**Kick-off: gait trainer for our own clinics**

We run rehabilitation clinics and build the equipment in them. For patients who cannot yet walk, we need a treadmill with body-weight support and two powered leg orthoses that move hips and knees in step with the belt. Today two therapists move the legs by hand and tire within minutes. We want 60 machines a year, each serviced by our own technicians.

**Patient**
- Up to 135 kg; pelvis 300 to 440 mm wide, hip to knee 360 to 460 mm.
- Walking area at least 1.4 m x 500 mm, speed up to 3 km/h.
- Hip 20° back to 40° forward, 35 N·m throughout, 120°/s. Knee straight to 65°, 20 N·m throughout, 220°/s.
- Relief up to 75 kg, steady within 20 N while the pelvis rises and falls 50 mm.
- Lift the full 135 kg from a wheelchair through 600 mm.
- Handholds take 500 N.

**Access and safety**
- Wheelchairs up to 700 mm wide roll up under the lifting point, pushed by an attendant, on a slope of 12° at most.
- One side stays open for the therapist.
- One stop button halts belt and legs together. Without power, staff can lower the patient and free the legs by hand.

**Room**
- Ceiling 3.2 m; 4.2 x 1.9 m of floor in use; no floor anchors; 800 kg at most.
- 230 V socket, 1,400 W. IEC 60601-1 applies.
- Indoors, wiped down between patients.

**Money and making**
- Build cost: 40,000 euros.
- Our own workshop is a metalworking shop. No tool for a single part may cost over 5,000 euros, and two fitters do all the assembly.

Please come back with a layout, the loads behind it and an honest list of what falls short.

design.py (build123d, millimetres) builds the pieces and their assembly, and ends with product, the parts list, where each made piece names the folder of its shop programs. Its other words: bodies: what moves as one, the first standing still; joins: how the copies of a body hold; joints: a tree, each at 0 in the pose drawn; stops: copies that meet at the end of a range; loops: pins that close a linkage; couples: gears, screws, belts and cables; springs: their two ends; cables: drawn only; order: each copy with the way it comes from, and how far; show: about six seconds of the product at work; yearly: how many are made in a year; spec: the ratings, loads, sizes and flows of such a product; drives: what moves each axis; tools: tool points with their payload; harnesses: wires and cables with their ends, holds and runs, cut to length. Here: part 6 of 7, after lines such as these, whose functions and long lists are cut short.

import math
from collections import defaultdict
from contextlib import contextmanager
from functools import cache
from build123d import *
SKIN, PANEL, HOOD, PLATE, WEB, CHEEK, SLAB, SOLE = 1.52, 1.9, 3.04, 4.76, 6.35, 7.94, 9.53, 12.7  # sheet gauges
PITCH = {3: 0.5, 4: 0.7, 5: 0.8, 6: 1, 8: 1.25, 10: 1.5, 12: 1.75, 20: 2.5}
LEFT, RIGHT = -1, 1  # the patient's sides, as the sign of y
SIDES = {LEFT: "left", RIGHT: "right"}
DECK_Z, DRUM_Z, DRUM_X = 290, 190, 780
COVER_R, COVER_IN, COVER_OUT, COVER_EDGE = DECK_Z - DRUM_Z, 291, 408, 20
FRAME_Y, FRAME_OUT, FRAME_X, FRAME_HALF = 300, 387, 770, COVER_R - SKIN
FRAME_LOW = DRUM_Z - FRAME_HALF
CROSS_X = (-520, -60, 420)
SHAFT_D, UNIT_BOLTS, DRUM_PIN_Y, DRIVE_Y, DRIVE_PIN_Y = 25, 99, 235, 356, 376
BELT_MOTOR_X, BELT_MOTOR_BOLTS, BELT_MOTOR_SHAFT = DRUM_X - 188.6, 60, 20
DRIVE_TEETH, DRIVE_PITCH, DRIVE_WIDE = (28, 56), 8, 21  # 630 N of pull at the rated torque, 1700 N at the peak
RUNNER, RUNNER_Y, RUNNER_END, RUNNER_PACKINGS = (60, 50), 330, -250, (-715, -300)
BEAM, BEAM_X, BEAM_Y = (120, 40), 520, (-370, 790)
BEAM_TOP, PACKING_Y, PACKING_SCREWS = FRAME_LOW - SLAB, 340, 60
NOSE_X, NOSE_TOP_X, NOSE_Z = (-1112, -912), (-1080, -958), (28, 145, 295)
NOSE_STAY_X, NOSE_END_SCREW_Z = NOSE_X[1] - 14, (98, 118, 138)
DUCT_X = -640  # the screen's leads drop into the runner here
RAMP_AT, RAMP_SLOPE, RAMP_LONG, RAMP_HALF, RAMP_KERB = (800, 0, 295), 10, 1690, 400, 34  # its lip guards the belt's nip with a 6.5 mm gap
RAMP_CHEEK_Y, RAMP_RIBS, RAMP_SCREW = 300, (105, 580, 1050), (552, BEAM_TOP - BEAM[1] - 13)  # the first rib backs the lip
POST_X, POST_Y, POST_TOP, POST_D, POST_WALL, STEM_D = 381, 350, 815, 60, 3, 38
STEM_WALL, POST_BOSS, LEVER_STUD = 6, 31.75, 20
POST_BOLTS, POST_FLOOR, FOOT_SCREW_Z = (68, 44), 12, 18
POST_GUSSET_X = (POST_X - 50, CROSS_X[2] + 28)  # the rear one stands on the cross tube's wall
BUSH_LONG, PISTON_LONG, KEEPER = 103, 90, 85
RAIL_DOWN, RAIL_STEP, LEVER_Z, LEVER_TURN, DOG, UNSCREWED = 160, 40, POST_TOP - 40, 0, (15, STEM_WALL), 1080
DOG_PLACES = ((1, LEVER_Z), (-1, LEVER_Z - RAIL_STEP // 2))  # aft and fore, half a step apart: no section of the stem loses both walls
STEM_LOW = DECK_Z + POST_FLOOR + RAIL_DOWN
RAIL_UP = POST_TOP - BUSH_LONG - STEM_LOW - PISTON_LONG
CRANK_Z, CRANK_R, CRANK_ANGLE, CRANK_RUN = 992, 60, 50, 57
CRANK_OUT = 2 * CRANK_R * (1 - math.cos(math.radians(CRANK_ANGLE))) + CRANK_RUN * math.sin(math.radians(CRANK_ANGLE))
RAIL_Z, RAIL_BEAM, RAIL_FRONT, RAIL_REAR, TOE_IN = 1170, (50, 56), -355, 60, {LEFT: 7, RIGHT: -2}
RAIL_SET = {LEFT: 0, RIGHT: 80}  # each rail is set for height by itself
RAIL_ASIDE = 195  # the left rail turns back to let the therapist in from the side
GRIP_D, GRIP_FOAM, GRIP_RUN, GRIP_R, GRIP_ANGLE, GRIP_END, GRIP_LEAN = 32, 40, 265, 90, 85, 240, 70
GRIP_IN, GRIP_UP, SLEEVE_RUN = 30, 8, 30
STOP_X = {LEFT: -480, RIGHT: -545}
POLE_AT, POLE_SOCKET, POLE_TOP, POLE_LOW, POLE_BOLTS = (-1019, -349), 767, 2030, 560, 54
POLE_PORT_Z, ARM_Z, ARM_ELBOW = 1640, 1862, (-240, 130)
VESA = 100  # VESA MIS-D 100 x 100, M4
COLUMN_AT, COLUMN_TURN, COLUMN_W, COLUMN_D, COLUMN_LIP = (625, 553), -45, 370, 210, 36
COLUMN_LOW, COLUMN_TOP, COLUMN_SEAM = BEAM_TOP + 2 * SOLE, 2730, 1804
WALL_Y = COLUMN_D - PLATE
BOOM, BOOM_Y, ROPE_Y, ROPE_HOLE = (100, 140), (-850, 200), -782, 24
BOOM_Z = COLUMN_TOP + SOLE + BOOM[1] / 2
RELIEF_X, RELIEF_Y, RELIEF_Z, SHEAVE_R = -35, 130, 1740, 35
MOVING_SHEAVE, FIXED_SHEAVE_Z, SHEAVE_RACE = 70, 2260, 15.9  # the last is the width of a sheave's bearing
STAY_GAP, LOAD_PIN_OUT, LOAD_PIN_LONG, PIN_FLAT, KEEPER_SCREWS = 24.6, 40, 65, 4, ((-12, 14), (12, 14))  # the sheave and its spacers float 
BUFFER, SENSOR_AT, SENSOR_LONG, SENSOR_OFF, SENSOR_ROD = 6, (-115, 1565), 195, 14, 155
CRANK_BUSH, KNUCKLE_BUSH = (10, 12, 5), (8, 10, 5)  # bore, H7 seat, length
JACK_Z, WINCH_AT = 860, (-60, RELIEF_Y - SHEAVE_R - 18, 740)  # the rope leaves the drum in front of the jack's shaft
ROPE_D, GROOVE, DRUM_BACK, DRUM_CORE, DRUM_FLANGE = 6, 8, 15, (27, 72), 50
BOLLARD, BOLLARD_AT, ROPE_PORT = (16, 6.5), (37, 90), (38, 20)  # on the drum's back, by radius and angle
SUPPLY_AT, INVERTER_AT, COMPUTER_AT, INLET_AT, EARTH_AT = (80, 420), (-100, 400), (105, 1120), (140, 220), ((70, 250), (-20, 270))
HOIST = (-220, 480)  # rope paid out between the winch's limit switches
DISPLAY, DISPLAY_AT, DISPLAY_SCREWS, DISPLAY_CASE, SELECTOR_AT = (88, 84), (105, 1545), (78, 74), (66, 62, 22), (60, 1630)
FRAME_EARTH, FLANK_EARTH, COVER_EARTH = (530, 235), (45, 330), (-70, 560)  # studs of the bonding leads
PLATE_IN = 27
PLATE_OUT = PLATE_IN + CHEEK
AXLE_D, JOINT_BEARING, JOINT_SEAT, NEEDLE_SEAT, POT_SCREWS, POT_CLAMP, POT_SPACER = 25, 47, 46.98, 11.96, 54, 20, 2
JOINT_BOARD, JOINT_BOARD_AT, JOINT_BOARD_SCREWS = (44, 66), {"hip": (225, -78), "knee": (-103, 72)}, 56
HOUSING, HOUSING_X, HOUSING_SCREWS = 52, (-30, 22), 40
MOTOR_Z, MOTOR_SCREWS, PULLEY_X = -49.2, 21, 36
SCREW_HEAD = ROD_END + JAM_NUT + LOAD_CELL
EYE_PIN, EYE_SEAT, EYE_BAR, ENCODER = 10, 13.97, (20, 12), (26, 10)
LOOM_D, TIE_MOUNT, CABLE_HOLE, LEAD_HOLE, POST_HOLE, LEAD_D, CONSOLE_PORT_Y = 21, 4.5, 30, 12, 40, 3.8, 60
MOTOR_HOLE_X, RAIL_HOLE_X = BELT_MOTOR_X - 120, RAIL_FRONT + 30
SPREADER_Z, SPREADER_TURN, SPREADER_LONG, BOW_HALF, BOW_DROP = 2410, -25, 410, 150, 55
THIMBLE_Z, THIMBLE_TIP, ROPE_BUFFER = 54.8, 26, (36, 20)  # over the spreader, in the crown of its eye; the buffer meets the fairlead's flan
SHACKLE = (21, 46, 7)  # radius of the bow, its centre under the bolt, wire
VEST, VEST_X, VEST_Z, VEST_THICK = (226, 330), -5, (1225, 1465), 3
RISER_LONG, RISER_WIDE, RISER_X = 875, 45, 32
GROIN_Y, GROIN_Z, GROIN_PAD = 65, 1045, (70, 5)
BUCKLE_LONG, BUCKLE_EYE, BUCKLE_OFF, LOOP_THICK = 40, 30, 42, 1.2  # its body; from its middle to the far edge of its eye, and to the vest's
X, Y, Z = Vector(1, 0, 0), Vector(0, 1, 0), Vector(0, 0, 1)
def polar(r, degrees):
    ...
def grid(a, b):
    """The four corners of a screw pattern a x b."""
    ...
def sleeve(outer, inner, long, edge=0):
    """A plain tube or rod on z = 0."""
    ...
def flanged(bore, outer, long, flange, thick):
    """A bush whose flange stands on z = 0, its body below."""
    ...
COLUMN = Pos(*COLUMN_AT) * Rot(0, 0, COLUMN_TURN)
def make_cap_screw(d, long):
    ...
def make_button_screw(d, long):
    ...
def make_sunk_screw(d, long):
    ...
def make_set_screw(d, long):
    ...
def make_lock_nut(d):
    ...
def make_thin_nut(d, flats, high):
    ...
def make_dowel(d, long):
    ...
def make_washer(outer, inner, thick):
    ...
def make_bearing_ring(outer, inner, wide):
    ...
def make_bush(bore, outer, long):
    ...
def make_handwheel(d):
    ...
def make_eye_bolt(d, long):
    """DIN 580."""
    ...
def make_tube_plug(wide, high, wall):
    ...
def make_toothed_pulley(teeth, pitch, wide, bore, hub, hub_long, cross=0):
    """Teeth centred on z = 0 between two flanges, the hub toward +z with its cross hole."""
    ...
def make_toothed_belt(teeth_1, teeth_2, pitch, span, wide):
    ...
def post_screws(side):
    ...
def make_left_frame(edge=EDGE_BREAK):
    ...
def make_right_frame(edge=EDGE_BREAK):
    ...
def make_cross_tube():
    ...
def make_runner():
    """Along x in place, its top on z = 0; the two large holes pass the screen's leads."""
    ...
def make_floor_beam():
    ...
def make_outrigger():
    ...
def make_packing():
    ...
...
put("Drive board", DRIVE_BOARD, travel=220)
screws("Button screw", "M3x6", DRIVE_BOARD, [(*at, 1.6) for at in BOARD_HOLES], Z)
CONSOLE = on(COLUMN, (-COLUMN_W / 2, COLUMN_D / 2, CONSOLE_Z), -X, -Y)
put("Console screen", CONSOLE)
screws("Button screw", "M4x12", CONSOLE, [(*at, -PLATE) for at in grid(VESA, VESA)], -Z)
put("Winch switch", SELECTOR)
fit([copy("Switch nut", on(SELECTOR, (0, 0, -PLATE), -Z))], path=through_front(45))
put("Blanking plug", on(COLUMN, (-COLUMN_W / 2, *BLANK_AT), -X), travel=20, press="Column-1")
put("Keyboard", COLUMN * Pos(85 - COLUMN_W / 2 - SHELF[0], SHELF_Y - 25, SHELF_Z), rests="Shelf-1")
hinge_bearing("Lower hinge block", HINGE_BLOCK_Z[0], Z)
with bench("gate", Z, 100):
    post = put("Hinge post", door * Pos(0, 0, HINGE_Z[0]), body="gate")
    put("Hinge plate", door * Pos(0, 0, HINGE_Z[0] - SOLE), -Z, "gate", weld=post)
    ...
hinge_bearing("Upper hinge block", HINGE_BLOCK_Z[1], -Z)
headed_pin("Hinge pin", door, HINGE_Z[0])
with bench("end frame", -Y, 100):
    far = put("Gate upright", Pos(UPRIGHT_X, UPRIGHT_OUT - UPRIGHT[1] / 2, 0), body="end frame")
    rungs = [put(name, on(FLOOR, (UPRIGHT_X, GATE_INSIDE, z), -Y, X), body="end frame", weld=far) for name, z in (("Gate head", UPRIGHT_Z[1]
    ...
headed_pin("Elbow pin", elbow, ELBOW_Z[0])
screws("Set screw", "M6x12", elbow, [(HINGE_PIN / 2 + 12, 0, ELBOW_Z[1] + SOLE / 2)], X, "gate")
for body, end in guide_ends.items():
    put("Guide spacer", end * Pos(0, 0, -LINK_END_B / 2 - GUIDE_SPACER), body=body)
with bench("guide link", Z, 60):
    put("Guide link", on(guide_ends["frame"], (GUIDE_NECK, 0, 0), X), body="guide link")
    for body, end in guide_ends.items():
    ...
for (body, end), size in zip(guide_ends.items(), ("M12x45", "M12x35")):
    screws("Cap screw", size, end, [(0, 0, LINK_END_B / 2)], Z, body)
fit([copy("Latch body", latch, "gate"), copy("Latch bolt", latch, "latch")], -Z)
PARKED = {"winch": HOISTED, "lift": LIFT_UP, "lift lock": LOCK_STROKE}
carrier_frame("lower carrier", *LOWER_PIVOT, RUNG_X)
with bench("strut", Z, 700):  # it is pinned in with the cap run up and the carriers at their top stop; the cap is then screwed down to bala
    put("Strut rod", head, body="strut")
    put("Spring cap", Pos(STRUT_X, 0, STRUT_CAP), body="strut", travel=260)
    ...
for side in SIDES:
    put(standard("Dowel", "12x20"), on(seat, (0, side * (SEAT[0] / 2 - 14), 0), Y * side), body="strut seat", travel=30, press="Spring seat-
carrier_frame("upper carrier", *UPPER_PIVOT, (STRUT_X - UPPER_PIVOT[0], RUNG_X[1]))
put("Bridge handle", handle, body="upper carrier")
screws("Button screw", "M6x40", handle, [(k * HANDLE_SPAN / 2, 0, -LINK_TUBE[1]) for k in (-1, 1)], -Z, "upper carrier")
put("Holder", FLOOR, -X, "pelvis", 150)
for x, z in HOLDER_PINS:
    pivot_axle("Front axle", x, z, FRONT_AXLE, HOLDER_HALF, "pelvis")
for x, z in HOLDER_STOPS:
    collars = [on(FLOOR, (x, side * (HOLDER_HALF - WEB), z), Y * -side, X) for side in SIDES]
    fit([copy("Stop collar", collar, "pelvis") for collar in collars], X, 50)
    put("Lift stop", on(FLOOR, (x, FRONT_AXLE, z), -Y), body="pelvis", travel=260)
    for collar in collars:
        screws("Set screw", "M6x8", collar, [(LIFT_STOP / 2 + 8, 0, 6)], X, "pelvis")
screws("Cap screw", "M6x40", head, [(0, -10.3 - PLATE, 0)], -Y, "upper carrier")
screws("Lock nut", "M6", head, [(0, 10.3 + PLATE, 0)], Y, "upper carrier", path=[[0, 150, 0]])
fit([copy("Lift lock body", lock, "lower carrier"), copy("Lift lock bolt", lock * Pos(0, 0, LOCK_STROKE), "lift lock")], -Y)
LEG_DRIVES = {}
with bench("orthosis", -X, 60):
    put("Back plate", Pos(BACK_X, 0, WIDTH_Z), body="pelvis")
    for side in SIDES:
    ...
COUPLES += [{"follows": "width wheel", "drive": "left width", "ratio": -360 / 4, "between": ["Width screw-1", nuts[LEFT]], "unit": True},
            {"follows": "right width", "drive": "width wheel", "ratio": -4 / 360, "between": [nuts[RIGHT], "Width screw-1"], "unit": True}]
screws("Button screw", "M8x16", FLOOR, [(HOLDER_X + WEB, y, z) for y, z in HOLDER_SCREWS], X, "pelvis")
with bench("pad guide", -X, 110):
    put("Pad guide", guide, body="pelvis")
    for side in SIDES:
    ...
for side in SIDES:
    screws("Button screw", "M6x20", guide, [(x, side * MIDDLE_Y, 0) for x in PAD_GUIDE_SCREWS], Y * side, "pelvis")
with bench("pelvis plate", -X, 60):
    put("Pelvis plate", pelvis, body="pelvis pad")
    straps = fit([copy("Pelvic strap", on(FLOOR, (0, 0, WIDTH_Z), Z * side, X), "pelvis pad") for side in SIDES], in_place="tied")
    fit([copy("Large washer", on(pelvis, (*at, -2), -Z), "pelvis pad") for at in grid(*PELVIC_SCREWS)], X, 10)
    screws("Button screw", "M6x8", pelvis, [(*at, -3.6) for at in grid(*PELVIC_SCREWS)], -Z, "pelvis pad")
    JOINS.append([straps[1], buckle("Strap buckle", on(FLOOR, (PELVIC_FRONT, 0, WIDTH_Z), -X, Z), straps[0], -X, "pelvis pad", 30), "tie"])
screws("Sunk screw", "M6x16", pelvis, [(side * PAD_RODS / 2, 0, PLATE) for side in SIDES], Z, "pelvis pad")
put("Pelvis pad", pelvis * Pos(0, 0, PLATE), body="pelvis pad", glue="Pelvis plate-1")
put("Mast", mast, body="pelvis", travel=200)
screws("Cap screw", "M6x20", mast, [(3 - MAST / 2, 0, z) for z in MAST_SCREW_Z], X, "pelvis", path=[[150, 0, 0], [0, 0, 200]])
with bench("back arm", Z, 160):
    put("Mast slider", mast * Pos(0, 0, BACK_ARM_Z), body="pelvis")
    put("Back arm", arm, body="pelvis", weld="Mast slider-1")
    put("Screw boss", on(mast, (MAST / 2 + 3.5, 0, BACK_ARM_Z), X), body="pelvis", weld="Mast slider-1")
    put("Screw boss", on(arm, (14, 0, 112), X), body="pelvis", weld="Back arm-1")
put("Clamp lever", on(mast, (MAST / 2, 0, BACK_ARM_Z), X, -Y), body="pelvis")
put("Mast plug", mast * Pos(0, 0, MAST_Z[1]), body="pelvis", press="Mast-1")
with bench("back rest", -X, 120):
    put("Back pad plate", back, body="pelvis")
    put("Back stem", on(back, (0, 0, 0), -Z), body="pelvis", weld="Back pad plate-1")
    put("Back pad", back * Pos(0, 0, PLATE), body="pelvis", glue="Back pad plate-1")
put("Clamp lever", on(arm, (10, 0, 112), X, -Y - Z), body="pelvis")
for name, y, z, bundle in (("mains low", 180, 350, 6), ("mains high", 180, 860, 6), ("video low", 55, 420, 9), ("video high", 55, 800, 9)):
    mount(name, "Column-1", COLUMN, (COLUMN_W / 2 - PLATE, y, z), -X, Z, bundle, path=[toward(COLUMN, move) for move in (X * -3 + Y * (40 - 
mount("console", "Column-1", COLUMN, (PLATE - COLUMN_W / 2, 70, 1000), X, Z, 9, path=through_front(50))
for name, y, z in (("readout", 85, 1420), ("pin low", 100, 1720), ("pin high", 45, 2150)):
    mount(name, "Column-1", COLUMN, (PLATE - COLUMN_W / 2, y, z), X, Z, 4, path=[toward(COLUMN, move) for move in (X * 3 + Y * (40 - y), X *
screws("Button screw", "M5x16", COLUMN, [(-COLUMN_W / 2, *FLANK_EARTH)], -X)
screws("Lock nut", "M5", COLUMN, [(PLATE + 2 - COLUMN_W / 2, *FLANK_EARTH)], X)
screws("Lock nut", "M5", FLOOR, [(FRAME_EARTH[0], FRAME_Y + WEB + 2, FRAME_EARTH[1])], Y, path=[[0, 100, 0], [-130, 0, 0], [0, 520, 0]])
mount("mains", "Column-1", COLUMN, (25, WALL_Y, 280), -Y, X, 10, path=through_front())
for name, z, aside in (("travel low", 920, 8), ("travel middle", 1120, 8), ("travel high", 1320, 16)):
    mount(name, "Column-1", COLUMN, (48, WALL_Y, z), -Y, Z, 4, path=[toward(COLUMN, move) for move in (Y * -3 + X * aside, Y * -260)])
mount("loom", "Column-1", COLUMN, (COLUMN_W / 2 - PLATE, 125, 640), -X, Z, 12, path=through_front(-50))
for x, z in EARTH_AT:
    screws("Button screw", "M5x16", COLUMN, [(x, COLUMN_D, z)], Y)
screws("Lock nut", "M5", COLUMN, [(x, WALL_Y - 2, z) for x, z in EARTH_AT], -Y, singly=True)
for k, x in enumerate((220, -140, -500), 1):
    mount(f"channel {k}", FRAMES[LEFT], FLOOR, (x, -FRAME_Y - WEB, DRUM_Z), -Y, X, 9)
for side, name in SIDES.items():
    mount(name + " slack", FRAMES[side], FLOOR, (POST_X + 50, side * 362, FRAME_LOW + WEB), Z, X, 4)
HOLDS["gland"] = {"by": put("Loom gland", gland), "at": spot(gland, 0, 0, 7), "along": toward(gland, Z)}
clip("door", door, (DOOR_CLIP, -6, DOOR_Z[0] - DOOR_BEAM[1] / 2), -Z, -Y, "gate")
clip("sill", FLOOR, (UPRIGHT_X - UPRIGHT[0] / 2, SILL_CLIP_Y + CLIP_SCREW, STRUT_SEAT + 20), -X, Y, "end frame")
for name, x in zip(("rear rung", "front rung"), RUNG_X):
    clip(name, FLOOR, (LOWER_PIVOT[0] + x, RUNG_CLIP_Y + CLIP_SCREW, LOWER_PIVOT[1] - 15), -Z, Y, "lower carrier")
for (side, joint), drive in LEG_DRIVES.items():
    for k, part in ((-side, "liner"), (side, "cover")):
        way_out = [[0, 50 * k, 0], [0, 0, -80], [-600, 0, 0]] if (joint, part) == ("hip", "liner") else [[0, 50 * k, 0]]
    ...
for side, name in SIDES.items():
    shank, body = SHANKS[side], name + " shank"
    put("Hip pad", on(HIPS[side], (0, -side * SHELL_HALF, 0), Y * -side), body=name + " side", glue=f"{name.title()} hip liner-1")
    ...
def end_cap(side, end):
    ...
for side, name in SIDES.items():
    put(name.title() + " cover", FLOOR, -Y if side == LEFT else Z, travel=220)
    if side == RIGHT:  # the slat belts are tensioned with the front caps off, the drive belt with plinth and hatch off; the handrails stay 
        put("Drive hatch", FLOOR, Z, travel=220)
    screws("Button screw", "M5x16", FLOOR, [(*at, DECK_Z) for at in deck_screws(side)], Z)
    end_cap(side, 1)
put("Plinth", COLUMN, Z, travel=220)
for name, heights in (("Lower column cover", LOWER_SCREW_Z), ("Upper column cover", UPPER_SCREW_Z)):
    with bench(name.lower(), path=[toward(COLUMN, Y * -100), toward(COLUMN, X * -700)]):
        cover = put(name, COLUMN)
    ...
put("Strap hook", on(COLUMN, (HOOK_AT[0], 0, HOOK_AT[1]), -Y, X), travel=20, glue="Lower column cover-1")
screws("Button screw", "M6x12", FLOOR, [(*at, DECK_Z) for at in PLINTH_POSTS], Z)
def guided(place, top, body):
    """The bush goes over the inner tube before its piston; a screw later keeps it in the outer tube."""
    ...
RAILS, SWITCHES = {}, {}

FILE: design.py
for side, name in SIDES.items():
    post, body = Pos(POST_X, side * POST_Y, 0), name + " rail"
    facing = post * Rot(0, 0, side * (LEVER_TURN + TOE_IN[side]))
    with bench(name + " post", Z, 60):
        foot = put("Post foot", on(post, (0, 0, DECK_Z), Z, X * side))
        tube = put("Post tube", facing * Pos(0, 0, DECK_Z + POST_FLOOR), weld=foot)
        screws("Set screw", "M6x20", post, [(0, side * (POST_D / 2 + 20), DECK_Z + FOOT_SCREW_Z)], Y * side)
        for k, z in DOG_PLACES:
            put("Post boss", on(facing, (k * (POST_D / 2 - POST_WALL), 0, z), X * k), weld=tube)
    for k in (-1, 1):
        screws("Cap screw", "M8x35", FLOOR, [(*at, DECK_Z + 17) for at in post_screws(side)[k + 1:k + 3]], Z, path=[[0, 0, 50], [k * 20, 0, 0], [0, -side * 250, 0]])
    turned = post * Pos(0, 0, RAIL_SET[side]) * Rot(0, 0, side * TOE_IN[side])
    RAILS[side] = beam = turned * Pos(0, side * CRANK_OUT, RAIL_Z)
    stem, grip = on(turned, (0, 0, STEM_LOW), Z, Y * side), beam * Pos(RAIL_FRONT, 0, GRIP_UP) * Rot(side * GRIP_LEAN, 0, 0)
    with bench(body, Z, 360):
        inner = put(name.title() + " rail stem", stem, body=body)
        bar = put("Rail beam", beam, body=body, weld=inner)
        plate = put("Rail front plate", beam * Pos(RAIL_FRONT - PLATE, 0, 0), toward(beam, -X), body, weld=bar)
        put("Rail rear plate", beam * Pos(RAIL_REAR, 0, 0), toward(beam, X), body, weld=bar)
        saddle = beam * Pos(STOP_X[side], 0, GRIP_UP)
        with bench(name + " grip", toward(beam, -X), 60):
            handle = put("Grip tube", grip, body=body, weld=plate)
            put("Switch saddle", saddle, toward(beam, X), body, 220)
        JOINS.append([fit([copy("Grip sleeve", grip, body)], in_place="threaded")[0], handle, "press"])
        if side == LEFT:
            JOINS.append([fit([copy("Rail strap", saddle * Pos(50, 0, 0), body)], in_place="tied")[0], handle, "tie"])
        put("Lead bush", beam * Pos(RAIL_HOLE_X, 0, RAIL_BEAM[1] / 2), body=body, press=bar)
        SWITCHES[side] = switch = saddle * Pos(0, 0, 25)
        kind = "Stop" if side == LEFT else "Confirm"
        fit([copy(kind + " box", switch, body), copy(kind + " button", switch * Pos(0, 0, 42), body)], Z)
        screws("Cap screw", "M4x60", saddle, [(k * 24, k * 20.5, -25) for k in (-1, 1)], -Z, body)
        put("Clamp lever", on(saddle, (0, 0, -GRIP_D / 2), -Z, -X), body=body)
        guided(stem, facing * Pos(0, 0, POST_TOP), body)
        HOLDS[name + " stem"] = {"by": put("Stem grommet", stem, -Z, body, press=inner), "at": spot(stem, 0, 0, 6), "along": list(Z)}
    screws("Button screw", "M4x10", facing, [(POST_D / 2, 0, POST_TOP - KEEPER)], X)
    turned_out = {}
    for k, z in DOG_PLACES:
        dog, screw = on(facing, (k * (STEM_D / 2 - DOG[1]), 0, z), X * k, -Z), f"{name} {'aft' if k > 0 else 'fore'} lever"
        lever = fit([copy("Post lever", dog, screw)], path=[toward(dog, Z * 100), [0, -150, 0]] if k > 0 else [toward(dog, Z * 60)])[0]
        axis(screw, "screw", "frame", screw, dog, Z, [0, 6 * UNSCREWED], pitch=PITCH[LEVER_STUD], comes_out=True)
        turned_out[screw] = UNSCREWED
    axis(body, "turn-slide", "frame", body, post * Pos(0, 0, POST_TOP), Z, {"slide": [-RAIL_DOWN - RAIL_SET[side], RAIL_UP - RAIL_SET[side]], "turn": [0, RAIL_ASIDE] if side == LEFT else [-20, 5]}, holds_by=[lever, inner],
         after={**turned_out, **(PARKED if side == LEFT else {})})

# ---------------------------------------------------------------- nose, pole and screen
pole = Pos(*POLE_AT, 0)
with bench("nose", Z, 300):
    hood = put("Nose hood", FLOOR)
    wall = put("Nose back", FLOOR, X, weld=hood)
    for side in SIDES:
        put("Nose end", Pos(0, side * (COVER_OUT - HOOD / 2), 0), Y * side, weld=[hood, wall])
    with bench("pole socket", Z, 60):
        put("Pole foot", pole * Pos(0, 0, NOSE_Z[2]))
        put("Pole socket", on(pole, (0, 0, NOSE_Z[2] + POST_FLOOR), Z, Y), weld="Pole foot-1")
        put("Screw boss", on(pole, (0, POST_D / 2, POLE_SOCKET - 40), Y), weld="Pole socket-1")
    screws("Button screw", "M8x16", pole, [(*at, NOSE_Z[2] - HOOD) for at in grid(POLE_BOLTS, POLE_BOLTS)], -Z)
screws("Button screw", "M6x10", FLOOR, nose_screws(NOSE_X[0], BEAM_TOP - RUNNER[1] / 2), -X)
for side in SIDES:
    screws("Button screw", "M4x12", FLOOR, [(NOSE_STAY_X, side * COVER_OUT, z) for z in NOSE_END_SCREW_Z], Y * side)
    end_cap(side, -1)
with bench("pole", Z, 240):
    put("Pole", on(pole, (0, 0, POLE_LOW), Z, Y))
    guided(on(pole, (0, 0, POLE_LOW), Z, Y), on(pole, (0, 0, POLE_SOCKET), Z, Y), "frame")
screws("Button screw", "M4x10", pole, [(0, POST_D / 2, POLE_SOCKET - KEEPER)], Y)
screws("Set screw", "M6x20", pole, [(0, STEM_D / 2 + 20, POLE_SOCKET - 40)], Y)
put("Screen arm", pole * Pos(0, 0, ARM_Z), travel=240)
screws("Set screw", "M8x10", pole, [(STEM_D / 2 + 10, 0, ARM_Z - 34)], X)
put("Pole plug", pole * Pos(0, 0, POLE_TOP), press="Pole-1")
put("Patient screen", SCREEN_BACK)
screws("Button screw", "M4x12", SCREEN_BACK, [(*at, -4) for at in grid(VESA, VESA)], -Z)

# ---------------------------------------------------------------- ramp
ramp = Pos(RAMP_AT) * Rot(0, RAMP_SLOPE, 0)
with bench("ramp", X, 400):
    put("Ramp", ramp)
    cheeks = [put("Ramp cheek", Pos(RAMP_AT[0], side * RAMP_CHEEK_Y, 0), -Z, weld="Ramp-1") for side in SIDES]
    for x in RAMP_RIBS:
        put("Ramp rib", on(ramp, (x, PLATE / 2 - RAMP_CHEEK_Y, -20), Y, X), -Z, travel=300, weld=["Ramp-1", *cheeks])
    put("Ramp mat", ramp * Pos(0, 0, WEB), glue="Ramp-1")
for side in SIDES:
    screws("Cap screw", "M8x16", FLOOR, [(RAMP_SCREW[0], side * (RAMP_CHEEK_Y + PLATE / 2), RAMP_SCREW[1])], Y * side)

# ---------------------------------------------------------------- spreader and harness
rope = (COLUMN * Pos(0, ROPE_Y, 0)).position
spreader, vest = Pos(rope.X, rope.Y, SPREADER_Z) * Rot(0, 0, SPREADER_TURN), Pos(VEST_X, 0, 0)
with bench("spreader", -Z, 60):
    put("Spreader bar", spreader, body="harness")
    bows = {end: put("Spreader bow", spreader * Pos(end * SPREADER_LONG / 2, 0, 0), Z, "harness", weld="Spreader bar-1") for end in (-1, 1)}
    fit([copy("Hoist eye", spreader * Pos(0, 0, 12.5), "harness"), copy("Thimble", on(spreader, (0, 0, THIMBLE_Z), X, Z), "harness"),
         copy("Rope buffer", spreader * Pos(0, 0, THIMBLE_Z + THIMBLE_TIP), "harness")], Z)
    screws("Set screw", "M10x8", spreader, [(0, 0, -12.5)], -Z, "harness")  # jams the eye's shank against the rope's twist
buckles = {}
for end, bow in bows.items():
    for side in SIDES:
        link = spreader * Pos(end * SPREADER_LONG / 2, side * BOW_HALF, -BOW_DROP)
        shackle, jaw = put("Shackle", link, -Z, "harness"), WEB / 2 + SHACKLE[2] + 0.2
        screws("Button screw", "M8x30", link, [(end * jaw, 0, 0)], X * end, "harness")
        screws("Lock nut", "M8", link, [(-end * jaw, 0, 0)], X * -end, "harness")
        centre = (link * Pos(0, 0, -SHACKLE[1])).position
        anchor = Vector(VEST_X + end * RISER_X, side * VEST[1] / 2, VEST_Z[1])
        rise = (centre - anchor).normalized()
        crown, flat = centre - rise * (SHACKLE[0] - SHACKLE[2] / 2 - 1.8), X.cross(rise).cross(rise) * side
        riser = fit([copy("Riser strap", on(FLOOR, crown, rise, flat), "harness")], in_place="tied")[0]
        JOINS.append([riser, shackle, "tie"])
        place = on(FLOOR, anchor + rise * BUCKLE_OFF, flat.cross(rise), flat)
        buckles[buckle("Riser adjuster", place, riser, -rise, "harness", 150)] = place
fit([copy("Vest", vest * Pos(0, 0, VEST_Z[0]), "harness")], in_place="tied")
sewn = fit([copy("Vest belt", vest * Pos(-VEST[0] / 2, 0, VEST_Z[0] + z), "harness") for z in (40, 120, 200)], in_place="tied")
for side in SIDES:
    groin = vest * Pos(0, side * GROIN_Y, 0)
    sewn += fit([copy("Groin strap", groin, "harness")], in_place="tied")
    place = on(groin, (-VEST[0] / 2, 0, VEST_Z[0] - BUCKLE_OFF), -X, Y)
    buckles[buckle("Strap buckle", place, sewn[-1], -X, "harness", 30)] = place
    JOINS.append([fit([copy("Groin pad", groin, "harness")], in_place="tied")[0], sewn[-1], "sew"])
for label, place in buckles.items():
    sewn += fit([copy("Buckle loop", place, "harness")], in_place="tied")
    JOINS.append([sewn[-1], label, "tie"])
JOINS += [[part, "Vest-1", "sew"] for part in sewn]
axis("hoist", "cord", "frame", "harness", FAIRLEAD, Z, list(HOIST))
COUPLES.append({"follows": "hoist", "drive": "winch", "ratio": math.radians(SHEAVE_R), "drum": "Winch drum-1"})
DRIVES.append({"joint": "winch", "by": ["Winch gear motor-1", "Winch shaft-1"], "rated": 60, "peak": 110, "speed": 120, "brake": True})
ROPE = [[body, spot(COLUMN, x, y, z), toward(COLUMN, way)] for body, x, y, z, way in (
    ("frame", FIXED_SHEAVE[0] - SHEAVE_R, WINCH_AT[1] + SHEAVE_R, WINCH_AT[2], Z), ("frame", FIXED_SHEAVE[0] - SHEAVE_R, RELIEF_Y, FIXED_SHEAVE_Z, Z),
    ("frame", FIXED_SHEAVE[0], RELIEF_Y, FIXED_SHEAVE_Z + SHEAVE_R, X), ("frame", RELIEF_X - SHEAVE_R, RELIEF_Y, FIXED_SHEAVE_Z, -Z),
    ("carriage", RELIEF_X - SHEAVE_R, RELIEF_Y, RELIEF_Z + MOVING_SHEAVE, -Z), ("carriage", RELIEF_X, RELIEF_Y, RELIEF_Z + MOVING_SHEAVE - SHEAVE_R, X),
    ("carriage", 0, RELIEF_Y, RELIEF_Z + MOVING_SHEAVE, Z), ("frame", 0, RELIEF_Y, BOOM_Z, Z), ("frame", 0, BOOM_SHEAVES[0], BOOM_Z + SHEAVE_R, -Y),
    ("frame", 0, BOOM_SHEAVES[1], BOOM_Z + SHEAVE_R, -Y), ("frame", 0, ROPE_Y, BOOM_Z, -Z), ("frame", 0, ROPE_Y, BOOM_Z - BOOM[1] / 2, -Z), ("harness", 0, ROPE_Y, SPREADER_Z + THIMBLE_Z + 24, -Z))]
EYE_R, EYE_Z, PORT = (BOLLARD[0] + ROPE_D) / 2, DRUM_BACK - BOLLARD[1] / 2, Vector(polar(*ROPE_PORT))
eye = on(winch, (*polar(*BOLLARD_AT), EYE_Z), Z, PORT - Vector(polar(*BOLLARD_AT)))
ROPE_EYE = [["winch", spot(winch, PORT.X, PORT.Y, z), toward(winch, -Z)] for z in (DRUM_CORE[0] + ROPE_D, DRUM_BACK + 4)]
ROPE_EYE += [["winch", spot(eye, x * EYE_R, y * EYE_R, 0), toward(eye, way)] for x, y, way in ((3, 0, -X), (0, 1, -X), (-1, 0, -Y), (0, -1, X), (2.8, 0, X))]

# ================================================================ wiring
# Supply: 230 V 10 A from the fused, filtered inlet to the isolating transformer, which feeds the inverter (capped at 500 W), the 48 V supply (660 W) and the computer (130 W).
# Rails: 48 V 12.5 A (36 A for moments) from the supply to the drive board and its 15 A fuse; from it 12 V 0.7 A (gates, contactors) and 3.3 V 0.35 A (controller, sensors); 24 V 3 A from the computer to the screens.
# Leg motors (3.2 A, 17 A for moments, 8 A slow fuses): H-bridges at J1 to J4, through the leg loom and each joint board. Potentiometers, encoders and load cells: joint board, screened cable in the loom, J6 to J9.
# Winch motor (6 A, 8 A slow fuse): H-bridge at J5; its spring brake (1 A fuse): J10; its limit switches and potentiometer: J17. Belt motor and its resolver: the inverter, commanded over RS-485 from J12.
# Relief display (24 V from the computer, RS-485 to it): reads the load pin in the fixed sheave, the winch's up and down switch, and one track of the travel sensor, which it shows as a bar and sounds near either end.
# The travel sensor's other track: J22, where the board adds it to the winch's potentiometer and bars hoisting at the spreader's true top.
# Earth: from the inlet to a stud on the column; from studs of their own to inverter, supply and computer, and to the treadmill's frame and the cover over the mains.
# Stop button (1 A fuse): two contacts at J14 feed the coils (J20, J21) of two contactors (J18, J19) in series with all five bridges and the brake. Confirmation button: J15.
# Each channel of the inverter's safe torque off (J12) is live only while its contactor's coil is: the button, the controller, its watchdog or a lost rail stops belt and legs together.
HARNESSES = []


def lead(piece, by, frame, at, out, row=X, **more):
    return {"on": piece, "by": by, "at": spot(frame, *at), "out": toward(frame, out), "row": toward(frame, row), **more}


def socket(ref, board="Drive board-1", **more):
    return {"board": board, "ref": ref, **more}


def inside(*at):
    return spot(COLUMN, *at)


def cable(kind, d, start, end, nets, colours, amps, pins=None):
    cores = [[net, str(pin), str(k), colour, amps] for k, (net, pin, colour) in enumerate(zip(nets, pins or range(1, 9), colours.split()), 1)]
    return {"kind": kind, "d": d, "from": start, "to": end, "cores": cores}


def harness(name, after, ends, runs, wires=(), cables=()):
    stations = [station for run in runs for station in (run["via"] if isinstance(run, dict) else run) if isinstance(station, str)]
    HARNESSES.append({"name": name, "after": after, "ends": ends, "holds": {s: HOLDS[s] for s in stations if s not in ends}, "runs": runs, "wires": list(wires), "cables": list(cables)})


WIRED = HOLDS["front rung"]["by"]
CORE_TOP, SUPPLY_END, INVERTER_END, COMPUTER_END = COLUMN_LOW + 90, SUPPLY_AT[1] - 98, INVERTER_AT[1] - 72, COMPUTER_AT[1] - 130
MAINS_WIRES = [[net, f"{a}.{k}", f"{b}.{k}", f"1.5 mm2 600 V {colour}", amps] for a, b, nets, amps in (
    ("inlet", "primary", ("L", "N"), 8), ("secondary", "inverter", ("L2", "N2"), 4.5), ("secondary", "supply", ("L2", "N2"), 3.5), ("supply", "computer", ("L2", "N2"), 0.6))
    for k, (net, colour) in enumerate(zip(nets, ("brown", "blue")), 1)]
harness("Mains", WIRED,
        {"inlet": lead("Mains inlet-1", "spade 6.3", inlet, (0, 0, -32), -Z, Y, pitch=10),
         "earth": lead("Column-1", "ring M5", COLUMN, (EARTH_AT[0][0], WALL_Y, EARTH_AT[0][1]), X, -Y), "bond": lead("Column-1", "ring M5", COLUMN, (EARTH_AT[1][0], WALL_Y, EARTH_AT[1][1]), Z, -Y),
         "primary": lead("Transformer-1", "lead", COLUMN, (45, 95, CORE_TOP), Z, Y, pitch=5), "secondary": lead("Transformer-1", "screw", COLUMN, (-25, 145, CORE_TOP), Z, pitch=8),
         "inverter": lead("Belt inverter-1", "ferrule", COLUMN, (INVERTER_AT[0], 175, INVERTER_END), -Z, pitch=7.5),
         "supply": lead("Power supply-1", "ferrule", COLUMN, (SUPPLY_AT[0] + 35, 175, SUPPLY_END), -Z, pitch=9.5),
         "computer": lead("Computer-1", "ferrule", COLUMN, (COMPUTER_AT[0] + 15, 185, COMPUTER_END), -Z, pitch=7.5)},
        [["earth", 95, "inlet"], ["inlet", 145, "primary"], ["secondary", 135, "mains", 120, "supply"], ["bond", 55, "mains"], ["inverter", 175, "mains"], ["supply", 100, "mains low", 530, "mains high", 145, "computer"]],
        MAINS_WIRES + [["PE", a, b, "1.5 mm2 600 V green-yellow"] for a, b in (("inlet.3", "earth.1"), ("bond.1", "inverter.3"), ("bond.1", "supply.3"), ("supply.3", "computer.3"))])
harness("Drive supply", WIRED, {"supply": lead("Power supply-1", "ferrule", COLUMN, (SUPPLY_AT[0] - 35, 175, SUPPLY_END), -Z, pitch=9.5), "board": socket("J11")},
        [{"via": ["supply", 335, inside(45, 150, 320), inside(112, 155, 535), "board"], "cover": "twisted"}],
        [["+48V", "supply.1", "board.1", "2.5 mm2 flex red", 12.5], ["GND", "supply.2", "board.2", "2.5 mm2 flex black", 12.5]])
HOLDS["winch split"] = {"at": inside(95, 145, 640), "along": toward(COLUMN, X)}
harness("Winch", WIRED, {"winch": lead("Winch gear motor-1", "lead", wall_place("Winch gear motor"), (39, -55, -100), X, Z, pitch=4), "bridge": socket("J5"), "brake": socket("J10")},
        [{"via": ["winch", 120, "winch split"], "cover": "sleeve"}, ["winch split", 55, "bridge"], ["winch split", 60, "brake"]],
        [["MA5", "bridge.1", "winch.1", "AWG18 silicone red", 6], ["MB5", "bridge.2", "winch.2", "AWG18 silicone black", 6],
         ["BRAKE_FEED", "brake.1", "winch.3", "AWG24 orange", 0.25], ["BRAKE", "brake.2", "winch.4", "AWG24 grey", 0.25]])
harness("Winch limits", WIRED, {"board": socket("J17"), "winch": lead("Winch gear motor-1", "mould", wall_place("Winch gear motor"), (30, -140, -72), X, Z)}, [["board", 225, "winch"]],
        cables=[cable("5x0.14 screened cable", 4.2, "board", "winch", ("+3V3", "TOP", "BOTTOM", "ANGLE5", "GND"), "red white brown yellow black", 0.01)])
harness("Travel limit", WIRED, {"board": socket("J22"), "sensor": lead("Travel sensor-1", "mould", wall_place("Travel sensor"), (8, -6, -SENSOR_LONG / 2), -Z)}, [["board", 165, "travel low", 201, "travel middle", 201, "travel high", 235, "sensor"]],
        cables=[cable("3x0.14 screened cable", LEAD_D, "board", "sensor", ("+3V3", "TRAVEL", "GND"), "brown white blue", 0.01, (1, 2, 4))])

for k, (nets, place, long) in enumerate(zip((("LINK", "FUSED"), ("VMOT", "LINK")), PLACES["Contactor"], (320, 220)), 1):
    name = f"Contactor {k}"
    harness(name, WIRED, {"board": socket(f"J{k + 17}"), "contact": lead(f"Contactor-{k}", "ferrule", place, (0, 0, 50), Z, pitch=14)}, [{"via": ["board", long, "contact"], "cover": "twisted"}],
            [[net, f"board.{pin}", f"contact.{pin}", "2.5 mm2 flex " + colour, 12.5] for pin, (net, colour) in enumerate(zip(nets, ("orange", "red")), 1)])
    harness(name + " coil", WIRED, {"board": socket(f"J{k + 19}", keyed="numbered sleeves"), "coil": lead(f"Contactor-{k}", "lead", place, (20, 0, 42), X, Z, pitch=3)}, [{"via": ["board", long + 25, "coil"], "cover": "twisted"}],
            [[f"{net}{k}", f"board.{pin}", f"coil.{pin}", "AWG24 " + colour, 0.2] for pin, net, colour in ((1, "STOP", "red"), (2, "COIL", "black"))])
harness("Belt control", WIRED, {"board": socket("J12"), "inverter": lead("Belt inverter-1", "pluggable 3.81 5", wall_place("Belt inverter"), (10, -120, 72), Z)},
        [["board", 270, inside(0, 100, 600), "inverter"]], cables=[cable("5x0.25 twisted pair cable", 4.5, "board", "inverter", ("A1", "B1", "GND", "STO1", "STO2"), "white brown black red orange", 0.05)])
harness("Computer link", WIRED, {"board": socket("J13"), "computer": lead("Computer-1", "pluggable 3.81 3", COLUMN, (COMPUTER_AT[0] - 20, 150, COMPUTER_END), -Z)},
        [["board", 240, "computer"]], cables=[cable("3x0.2 twisted pair cable", 4, "board", "computer", ("A2", "B2", "GND"), "white brown black", 0.05)])
harness("Belt motor", WIRED, {"inverter": lead("Belt inverter-1", "ferrule", COLUMN, (INVERTER_AT[0], 100, INVERTER_END), -Z, pitch=5), "motor": lead("Belt motor-1", "mould", PLACES["Belt motor"][0], (-52, 0, -200), -X, Y)},
        [["inverter", 760, inside(-80, 40, 225), inside(-60, -40, 200), [495, 500, DRUM_Z], [MOTOR_HOLE_X, FRAME_Y, DRUM_Z], [MOTOR_HOLE_X, 170, DRUM_Z], "motor"]],
        cables=[{"kind": "servo cable, screened, 4x1 with resolver pairs", "d": 8.5, "from": "inverter", "to": "motor", "amps": 5}])
harness("Bonding", WIRED, {"column": lead("Column-1", "ring M5", COLUMN, (PLATE - COLUMN_W / 2, *FLANK_EARTH), -Z, X),
                           "frame": lead(FRAMES[RIGHT], "ring M5", FLOOR, (FRAME_EARTH[0], FRAME_Y + WEB, FRAME_EARTH[1]), -Z, Y),
                           "cover": lead("Lower column cover-1", "ring M5", COLUMN, (COVER_EARTH[0], PANEL, COVER_EARTH[1]), -Z, Y, after="@lower column cover")},
        [["column", 500, inside(-130, 25, 250), inside(-90, -50, 230), [520, 470, 212], [522, 380, 205], "frame"], ["column", 420, inside(-135, 30, 290), inside(-90, 25, 400), "cover"]],
        [["PE", "column.1", end + ".1", "2.5 mm2 flex 600 V green-yellow"] for end in ("frame", "cover")])
for name, source, port, via, nets in (
        ("Relief display", lead("Computer-1", "pluggable 3.81 4", wall_place("Computer"), (-15, -125, 130), Z), (20, -1), [350, inside(-40, 50, 1340), "readout", 90], ("+24V", "A3", "B3", "GND")),
        ("Load pin", lead("Load pin-1", "mould", LOAD_PIN, (0, 0, LOAD_PIN_OUT), Z), (5, 1), [160, "pin high", 450, "pin low", 140], ("EXCITE", "PIN_P", "PIN_N", "GND")),
        ("Travel display", lead("Travel sensor-1", "mould", wall_place("Travel sensor"), (-8, -6, -SENSOR_LONG / 2), -Z), (-15, -1), [160], ("EXCITE", "TRAVEL", "GND")),
        ("Winch switch", lead("Winch switch-1", "mould", SELECTOR, (0, 0, -32), -Z), (23, 1), [185, inside(-130, 72, 1668), inside(-162, 84, 1665)], ("RAISE", "LOWER", "GND"))):
    display = lead("Relief display-1", f"pluggable 3.81 {len(nets)}", READOUT, (port[0], port[1] * DISPLAY_CASE[1] / 2, -14), Y * port[1], after="Relief display-1" if name == "Load pin" else WIRED)
    harness(name, WIRED, {"source": source, "display": display}, [["source", *via, "display"]], cables=[cable(f"{len(nets)}x0.14 screened cable", LEAD_D, "source", "display", nets, "brown white blue black", 0.15)])

# the patient screen's and the stop button's leads cross under the plinth and through the rear cross tube
CROSSING = [inside(30, -20, 245), [540, 520, 205], [440, 450, DRUM_Z], [CROSS_X[2], FRAME_Y + 10, DRUM_Z], [CROSS_X[2], -FRAME_Y - 10, DRUM_Z]]
DUCT_Y, DUCT_Z = -RUNNER_Y - 8, BEAM_TOP - RUNNER[1] + 14
POLE_WAY = [[DUCT_X, DUCT_Y, FRAME_LOW + 10], [DUCT_X - 50, DUCT_Y, DUCT_Z], [POLE_AT[0] + 70, DUCT_Y, DUCT_Z], [POLE_AT[0] + 20, DUCT_Y, BEAM_TOP + 10], [*POLE_AT, NOSE_Z[2]], [*POLE_AT, POLE_LOW],
            [*POLE_AT, POLE_PORT_Z - 35], [POLE_AT[0], POLE_AT[1] + 20, POLE_PORT_Z], [POLE_AT[0] - 40, POLE_AT[1] + 120, POLE_PORT_Z + 10]]
for side, name, ref, nets, pins, fixed, in_rail in ((RIGHT, "Confirm", "J15", ("CONFIRM", "GND"), (1, 3), 790, 1330), (LEFT, "Stop", "J14", ("STOP_FEED", "STOP1", "STOP_FEED", "STOP2"), None, 1620, 1210)):
    post, rail = [POST_X, side * POST_Y], RAILS[side]
    way = [[x, y, z - 12] for x, y, z in (CROSSING if side == LEFT else CROSSING[:2])] + [[POST_X + 105, side * 370, DRUM_Z - 45]]
    harness(name, WIRED, {"board": socket(ref), "switch": lead(name + " box-1", "mould", SWITCHES[side], (54, 0, 16), X, Y, after=f"@{SIDES[side]} rail", fitted_in_place=True)},
            [["board", fixed, inside(35 - 10 * side, 130, 540), inside(25 - 10 * side, 30, 310), *way, SIDES[side] + " slack", 595, [POST_X - 45 + 15 * side, side * 370, DRUM_Z - 45], [*post, DECK_Z],
              SIDES[side] + " stem", in_rail, [*post, CRANK_Z + RAIL_SET[side]], spot(rail, 0, 0, -50), spot(rail, -20, 0, 5), spot(rail, RAIL_HOLE_X + 40, 0, 0),
              spot(rail, RAIL_HOLE_X, 0, RAIL_BEAM[1] / 2), spot(rail, RAIL_HOLE_X - 30, 0, 52), "switch"]],
            cables=[cable(f"{len(nets)}x0.14 flex cable", LEAD_D, "board", "switch", nets, "brown white blue black", 0.2, pins)])


def screen_leads(name, screen, back, height, y, way, **more):
    """Video and 24 V, sleeved together from a breakout under the computer to one behind the screen."""
    HOLDS[name + " near"] = {"at": inside(COMPUTER_AT[0], y, COMPUTER_END - 90), "along": list(Z)}
    HOLDS[name + " far"] = {"at": spot(back, 0, height, -90), "along": toward(back, Z)}
    ends, runs = {}, [{"via": [name + " near", *way, name + " far"], "cover": "braid"}]
    for plug, k, tail in (("HDMI", -1, 63), ("barrel", 1, 69)):
        ends[plug + " out"], ends[plug + " in"] = lead("Computer-1", plug, COLUMN, (COMPUTER_AT[0], y + 9 * k, COMPUTER_END), -Z), lead(screen, plug, back, (0, height + 9 * k, 0), -Z, **more)
        runs += [[plug + " out", tail, name + " near"], [name + " far", tail, plug + " in"]]
    harness(name, WIRED, ends, runs, cables=[{"kind": "HDMI cable", "d": 5, "from": "HDMI out", "to": "HDMI in"}, {"kind": "2x0.5 DC cable", "d": 4, "from": "barrel out", "to": "barrel in", "amps": 1.7}])


screen_leads("Patient screen", "Patient screen-1", SCREEN_BACK, -110, 75,
             [130, "video high", 395, "video low", 1570, inside(130, 40, 290), *CROSSING, [POST_GUSSET_X[0], -370, DRUM_Z - 10], "channel 1", 375, "channel 2", 375, "channel 3", 2700, *POLE_WAY, spot(SCREEN_BACK, -60, -220, -130)], after="Patient screen-1")
screen_leads("Console", "Console screen-1", CONSOLE * Pos(COLUMN_D / 2 - CONSOLE_PORT_Y, 0), 0, 120, [450, inside(50, 80, 845), inside(-120, 55, 850), "console", 270, inside(-55, 55, 1140)])

# the leg loom: past the gate's hinge, along the lower carrier, through each hip drive and on to its knee
TAILS = {"left hip": ((180, 80), (200, 58)), "left knee": ((150, 115), (170, 125)), "right hip": ((125, 90), (145, 68)), "right knee": ((100, 130), (125, 150))}  # power, signals: in the column, at the joint
FORCE_TAILS = {"left hip": 110, "left knee": 50, "right hip": 90, "right knee": 90}
LEG_LOOPS = {LEFT: (500, 450), RIGHT: (690, 450)}  # to the hip, on to the knee
ENDS, WIRES, CABLES = {}, [], []
RUNS = [{"via": ["loom", 215, inside(140, 128, 505), "gland"], "cover": "ties"},
        {"via": ["gland", 500, "door", 470, [985, 60, 600], "sill", 465, [950, -75, 850], [890, -72, 960], "rear rung", 195, "front rung"], "cover": "conduit 16.5"}]
for k, ((side, joint), drive) in enumerate(LEG_DRIVES.items(), 1):
    name, fixed, frame = drive["name"], drive["fixed"], drive["frame"]
    near = lambda x, y, z: spot(fixed, x, side * y, z)
    for (use, ours, theirs), (first, last) in zip((("power", f"J{k}", "J1"), ("signals", f"J{k + 5}", "J3")), TAILS[name]):
        ENDS[f"{use} {k}"], ENDS[f"{name} {use}"] = socket(ours, fitted_in_place=True, keyed="numbered sleeves and stepped lengths"), socket(theirs, drive["board"])
        RUNS += [[f"{use} {k}", first, "loom"], [name + (" entry" if joint == "hip" else " side"), last, f"{name} {use}"]]
    WIRES += [[f"{net}{k}>{net}", f"power {k}.{pin}", f"{name} power.{pin}", "AWG18 silicone " + colour, 3.2] for pin, net, colour in ((1, "MA", "red"), (2, "MB", "black"))]
    nets = [net if net in ("+3V3", "GND") else f"{net}{k}>{net}" for net in ("+3V3", "ANGLE", "FORCE", "GND", "ENC_A", "ENC_B")]
    CABLES.append(cable("6x0.08 screened robot cable", 4.3, f"signals {k}", f"{name} signals", nets, "red white yellow black green blue", 0.04))
    if joint == "knee":
        HOLDS[name + " side"] = {"at": near(-147, 18, 165), "along": toward(fixed, Z)}
    else:
        HOLDS[name + " entry"]["after"] = f"@{name} plate {SIDES[side]}"  # the loom's leg ends are tied in on the bench
        RUNS += [{"via": ["front rung", LEG_LOOPS[side][0], name + " entry"], "cover": "braid"},
                 {"via": [name + " entry", 120, near(225, 18, -38), name + " exit", LEG_LOOPS[side][1], near(128, 18, -74), near(40, 70, -125), SIDES[side] + " knee entry", 122, SIDES[side] + " knee side"], "cover": "braid"}]

    # the leads of motor, encoder, load cell and potentiometer end at the joint's board
    harness(name + " motor", f"@{name} link", {"motor": lead(drive["motor"], "lead", frame, (HOUSING_X[1] - 71, 0, MOTOR_Z - 16.5), -X, Y, pitch=5), "board": socket("J2", drive["board"])},
            [["motor", 105, "board"] if joint == "hip" else ["motor", 75, name + " leads", 150, "board"]],
            [[net, f"motor.{pin}", f"board.{pin}", "AWG18 silicone " + colour, 3.2] for pin, net, colour in ((1, "MA", "red"), (2, "MB", "black"))])
    harness(name + " encoder", f"@{name} link", {"encoder": lead(drive["motor"], "lead", frame, (HOUSING_X[1] - 71 - ENCODER[1], 0, MOTOR_Z - 8), -X, Y, pitch=1.2), "board": socket("J6", drive["board"])},
            [{"via": ["encoder", 95, "board"] if joint == "hip" else ["encoder", 75, name + " leads", 145, "board"], "cover": "twisted"}],
            [[net, f"encoder.{pin}", f"board.{pin}", "AWG28 silicone " + colour, 0.02] for pin, (net, colour) in enumerate((("+3V3", "red"), ("ENC_A", "green"), ("ENC_B", "blue"), ("GND", "black")), 1)])
    harness(name + " force", f"@{name} link", {"cell": lead(drive["cell"], "lead", frame, (drive["reach"] - SCREW_HEAD + 8, 0, -13), -Z, Y, pitch=1.2), "board": socket("J5", drive["board"])},
            [{"via": ["cell", 175 if joint == "hip" else 85, name + " force", FORCE_TAILS[name], "board"], "cover": "twisted"}],
            [[net, f"cell.{pin}", f"board.{pin}", "AWG28 silicone " + colour, 0.01] for pin, (net, colour) in enumerate((("+3V3", "red"), ("CELL_P", "green"), ("CELL_N", "white"), ("GND", "black")), 1)])
    x, z, to_tape, to_board = (165, -10, 160, 145) if joint == "hip" else (-90, 20, 85, 110)
    HOLDS[name + " tape"] = {"by": "tape", "on": drive["outer"], "at": near(x, PLATE_OUT + 1.3, z), "along": toward(fixed, (X - Z).normalized())}
    harness(name + " angle", drive["pot"], {"sensor": lead(drive["pot"], "solder", fixed, (math.copysign(14, x), side * (PLATE_OUT + POT_SPACER + 4), 0), X * math.copysign(1, x), Z, pitch=2.5), "board": socket("J4", drive["board"])},
            [{"via": ["sensor", to_tape, name + " tape", to_board, near(JOINT_BOARD_AT[joint][0], PLATE_IN + 4, JOINT_BOARD_AT[joint][1]), "board"], "cover": "twisted"}],
            [[net, f"sensor.{pin}", f"board.{pin}", "AWG28 silicone " + colour, 0.01] for pin, (net, colour) in enumerate((("+3V3", "red"), ("WIPER", "yellow"), ("GND", "black")), 1)])
harness("Legs", WIRED, ENDS, RUNS, WIRES, CABLES)


def copies(name, piece):
    return [place * piece for place in PLACES[name]]


if __name__ == "__main__":
    assembly = Compound(children=[
        *copies("Right frame", make_right_frame()),  # Right frame
        *copies("Cross tube", make_cross_tube()),  # Cross tube
        *copies("Left frame", make_left_frame()),  # Left frame
        *copies("Packing", make_packing()),  # Packing
        *copies("Runner", make_runner()),  # Runner
        *copies("Foot pad", make_foot_pad()),  # Foot pad
        *copies("Levelling foot", make_levelling_foot()),  # Levelling foot
        *copies("Thin nut M10", make_thin_nut(10, 16, 5)),  # Thin nut M10
        *copies("Post doubler", make_post_doubler()),  # Post doubler
        *copies("Post gusset", make_post_gusset()),  # Post gusset
        *copies("Nose bracket", make_nose_bracket()),  # Nose bracket
        *copies("Nose stay", make_nose_stay()),  # Nose stay
        *copies("Return lug", make_return_lug()),  # Return lug
        *copies("Tapped lug", make_tapped_lug()),  # Tapped lug
        *copies("Runner plug", make_tube_plug(*RUNNER, 5)),  # Runner plug
        *copies("Cable bush", flanged(26, CABLE_HOLE, 9, 35, 2)),  # Cable bush
        *copies("Belt motor", make_belt_motor()),  # Belt motor
        *copies("Belt motor shaft", make_belt_motor_shaft()),  # Belt motor shaft
        *copies("Washer M6", make_washer(12, 6.4, 1.6)),  # Washer M6
        *copies("Cap screw M6x20", make_cap_screw(6, 20)),  # Cap screw M6x20
        *copies("Button screw M5x16", make_button_screw(5, 16)),  # Button screw M5x16
        *copies("Roller rail", make_roller_rail()),  # Roller rail
        *copies("Cap screw M8x25", make_cap_screw(8, 25)),  # Cap screw M8x25
        *copies("Track roller", make_track_roller()),  # Track roller
        *copies("Nut plate", make_nut_plate()),  # Nut plate
        *copies("Rear shaft", make_rear_shaft()),  # Rear shaft
        *copies("Drum pulley", make_drum_pulley()),  # Drum pulley
        *copies("Dowel 8x50", make_dowel(8, 50)),  # Dowel 8x50
        *copies("Bearing unit", make_bearing_unit()),  # Bearing unit
        *copies("Bearing unit ring", make_bearing_ring(34, SHAFT_D, 34.1)),  # Bearing unit ring
        *copies("Washer M10", make_washer(20, 10.5, 2)),  # Washer M10
        *copies("Cap screw M10x35", make_cap_screw(10, 35)),  # Cap screw M10x35
        *copies("Front shaft", make_front_shaft()),  # Front shaft
        *copies("Set screw M8x40", make_set_screw(8, 40)),  # Set screw M8x40

        *copies("Slat belt", make_slat_belt()),  # Slat belt
        *copies("Slat", make_slat()),  # Slat
        *copies("Sunk screw M4x10", make_sunk_screw(4, 10)),  # Sunk screw M4x10
        *copies("Tread", make_tread()),  # Tread
        *copies("Floor beam", make_floor_beam()),  # Floor beam
        *copies("Column pad", make_column_pad()),  # Column pad
        *copies("Outrigger", make_outrigger()),  # Outrigger
        *copies("Plinth post", make_plinth_post()),  # Plinth post
        *copies("Beam plug", make_tube_plug(*BEAM, 5)),  # Beam plug
        *copies("Washer M8", make_washer(16, 8.4, 1.6)),  # Washer M8
        *copies("Cap screw M8x16", make_cap_screw(8, 16)),  # Cap screw M8x16
        *copies("Belt motor pulley", make_toothed_pulley(DRIVE_TEETH[0], DRIVE_PITCH, DRIVE_WIDE + 1, BELT_MOTOR_SHAFT + 0.04, 40, 16, 8)),  # Belt motor pulley
        *copies("Dowel 8x40", make_dowel(8, 40)),  # Dowel 8x40
        *copies("Shaft pulley", make_toothed_pulley(DRIVE_TEETH[1], DRIVE_PITCH, DRIVE_WIDE + 1, SHAFT_D + 0.04, 50, 16, 8)),  # Shaft pulley
        *copies("Drive belt", make_toothed_belt(*DRIVE_TEETH, DRIVE_PITCH, DRUM_X - BELT_MOTOR_X, DRIVE_WIDE)),  # Drive belt
        *copies("Column foot", make_column_foot()),  # Column foot
        *copies("Column", make_column()),  # Column
        *copies("Hinge doubler", make_hinge_doubler()),  # Hinge doubler
        *copies("Sheave stay", make_sheave_stay()),  # Sheave stay
        *copies("Column head", make_column_head()),  # Column head
        *copies("Boom", make_boom()),  # Boom
        *copies("Cap screw M12x25", make_cap_screw(12, 25)),  # Cap screw M12x25
        *copies("Sheave", make_sheave()),  # Sheave
        *copies("Sheave bearing", make_bearing_ring(32, 19.1, SHEAVE_RACE)),  # Sheave bearing
        *copies("Sheave bearing ring", make_bearing_ring(19, 12, SHEAVE_RACE)),  # Sheave bearing ring
        *copies("Boom spacer", make_boom_spacer()),  # Boom spacer
        *copies("Cap screw M12x120", make_cap_screw(12, 120)),  # Cap screw M12x120
        *copies("Lock nut M12", make_lock_nut(12)),  # Lock nut M12
        *copies("Boom plug", make_tube_plug(*BOOM, 5)),  # Boom plug
        *copies("Fairlead", flanged(12, ROPE_HOLE, 12, 36, 5)),  # Fairlead
        *copies("Sheave spacer", make_sheave_spacer()),  # Sheave spacer
        *copies("Load pin", make_load_pin()),  # Load pin
        *copies("Pin keeper", make_pin_keeper()),  # Pin keeper
        *copies("Button screw M5x12", make_button_screw(5, 12)),  # Button screw M5x12
        *copies("Upper plate", make_upper_plate()),  # Upper plate
        *copies("Sheave cheek", make_sheave_cheek()),  # Sheave cheek
        *copies("Crank bush", make_bush(*CRANK_BUSH)),  # Crank bush
        *copies("Carriage rod", make_carriage_rod()),  # Carriage rod
        *copies("Button screw M6x20", make_button_screw(6, 20)),  # Button screw M6x20
        *copies("Guide sleeve", make_guide_sleeve()),  # Guide sleeve
        *copies("Carriage bush", make_bearing_ring(21, 12.02, 30)),  # Carriage bush
        *copies("Carriage bridge", make_carriage_bridge()),  # Carriage bridge
        *copies("Carriage buffer", sleeve(26, 11.6, BUFFER, 1)),  # Carriage buffer
        *copies("Travel sensor", make_travel_sensor()),  # Travel sensor
        *copies("Sensor rod", make_sensor_rod()),  # Sensor rod
        *copies("Eye bolt", make_eye_bolt(8, 13)),  # Eye bolt
        *copies("Cap screw M12x50", make_cap_screw(12, 50)),  # Cap screw M12x50
        *copies("Compensator spring", make_compensator_spring()),  # Compensator spring
        *copies("Crank bar", make_crank_bar()),  # Crank bar
        *copies("Bell crank", make_bell_crank()),  # Bell crank
        *copies("Crank link", make_crank_link()),  # Crank link
        *copies("Knuckle bush", make_bush(*KNUCKLE_BUSH)),  # Knuckle bush
        *copies("Shoulder screw", make_shoulder_screw(8, 6, 9.5)),  # Shoulder screw
        *copies("Set collar", make_set_collar(10, 20, 10, 5)),  # Set collar
        *copies("Link screw", make_shoulder_screw(10, 70, 13)),  # Link screw
        *copies("Link post", make_link_post()),  # Link post
        *copies("Set screw M5x5", make_set_screw(5, 5)),  # Set screw M5x5
        *copies("Button screw M8x16", make_button_screw(8, 16)),  # Button screw M8x16
        *copies("Button screw M8x20", make_button_screw(8, 20)),  # Button screw M8x20
        *copies("Screw jack", make_screw_jack()),  # Screw jack
        *copies("Jack spindle", make_jack_spindle()),  # Jack spindle
        *copies("Jack pinion", make_jack_pinion()),  # Jack pinion
        *copies("Jack nut", make_jack_nut()),  # Jack nut
        *copies("Lower plate", make_lower_plate()),  # Lower plate
        *copies("Spring anchor", make_spring_anchor()),  # Spring anchor
        *copies("Cap screw M5x20", make_cap_screw(5, 20)),  # Cap screw M5x20
        *copies("Preload rod", make_preload_rod()),  # Preload rod
        *copies("Preload bar", make_preload_bar()),  # Preload bar
        *copies("Cap screw M6x30", make_cap_screw(6, 30)),  # Cap screw M6x30
        *copies("Main spring", make_main_spring()),  # Main spring
        *copies("Shelf", make_shelf()),  # Shelf
        *copies("Lock nut M6", make_lock_nut(6)),  # Lock nut M6
        *copies("Relief wheel", make_handwheel(125)),  # Relief wheel
        *copies("Set screw M5x8", make_set_screw(5, 8)),  # Set screw M5x8
        *copies("Winch gear motor", make_winch_gear_motor()),  # Winch gear motor
        *copies("Winch shaft", make_winch_shaft()),  # Winch shaft
        *copies("Brake lever", make_brake_lever()),  # Brake lever
        *copies("Drum key", make_drum_key()),  # Drum key
        *copies("Winch drum", make_winch_drum()),  # Winch drum
        *copies("Rope bollard", sleeve(BOLLARD[0], 8.2, BOLLARD[1])),  # Rope bollard
        *copies("Button screw M4x16", make_button_screw(4, 16)),  # Button screw M4x16
        *copies("Release knob", make_release_knob()),  # Release knob
        *copies("Transformer", make_transformer()),  # Transformer
        *copies("Cap screw M8x20", make_cap_screw(8, 20)),  # Cap screw M8x20
        *copies("Power supply", make_power_supply()),  # Power supply
        *copies("Button screw M4x10", make_button_screw(4, 10)),  # Button screw M4x10
        *copies("Belt inverter", make_belt_inverter()),  # Belt inverter
        *copies("Computer", make_computer()),  # Computer
        *copies("Contactor", make_contactor()),  # Contactor
        *copies("Mains inlet", make_mains_inlet()),  # Mains inlet
        *copies("Button screw M3x8", make_button_screw(3, 8)),  # Button screw M3x8
        *copies("Standoff", make_standoff()),  # Standoff
        *copies("Drive board", make_drive_board()),  # Drive board
        *copies("Button screw M3x6", make_button_screw(3, 6)),  # Button screw M3x6
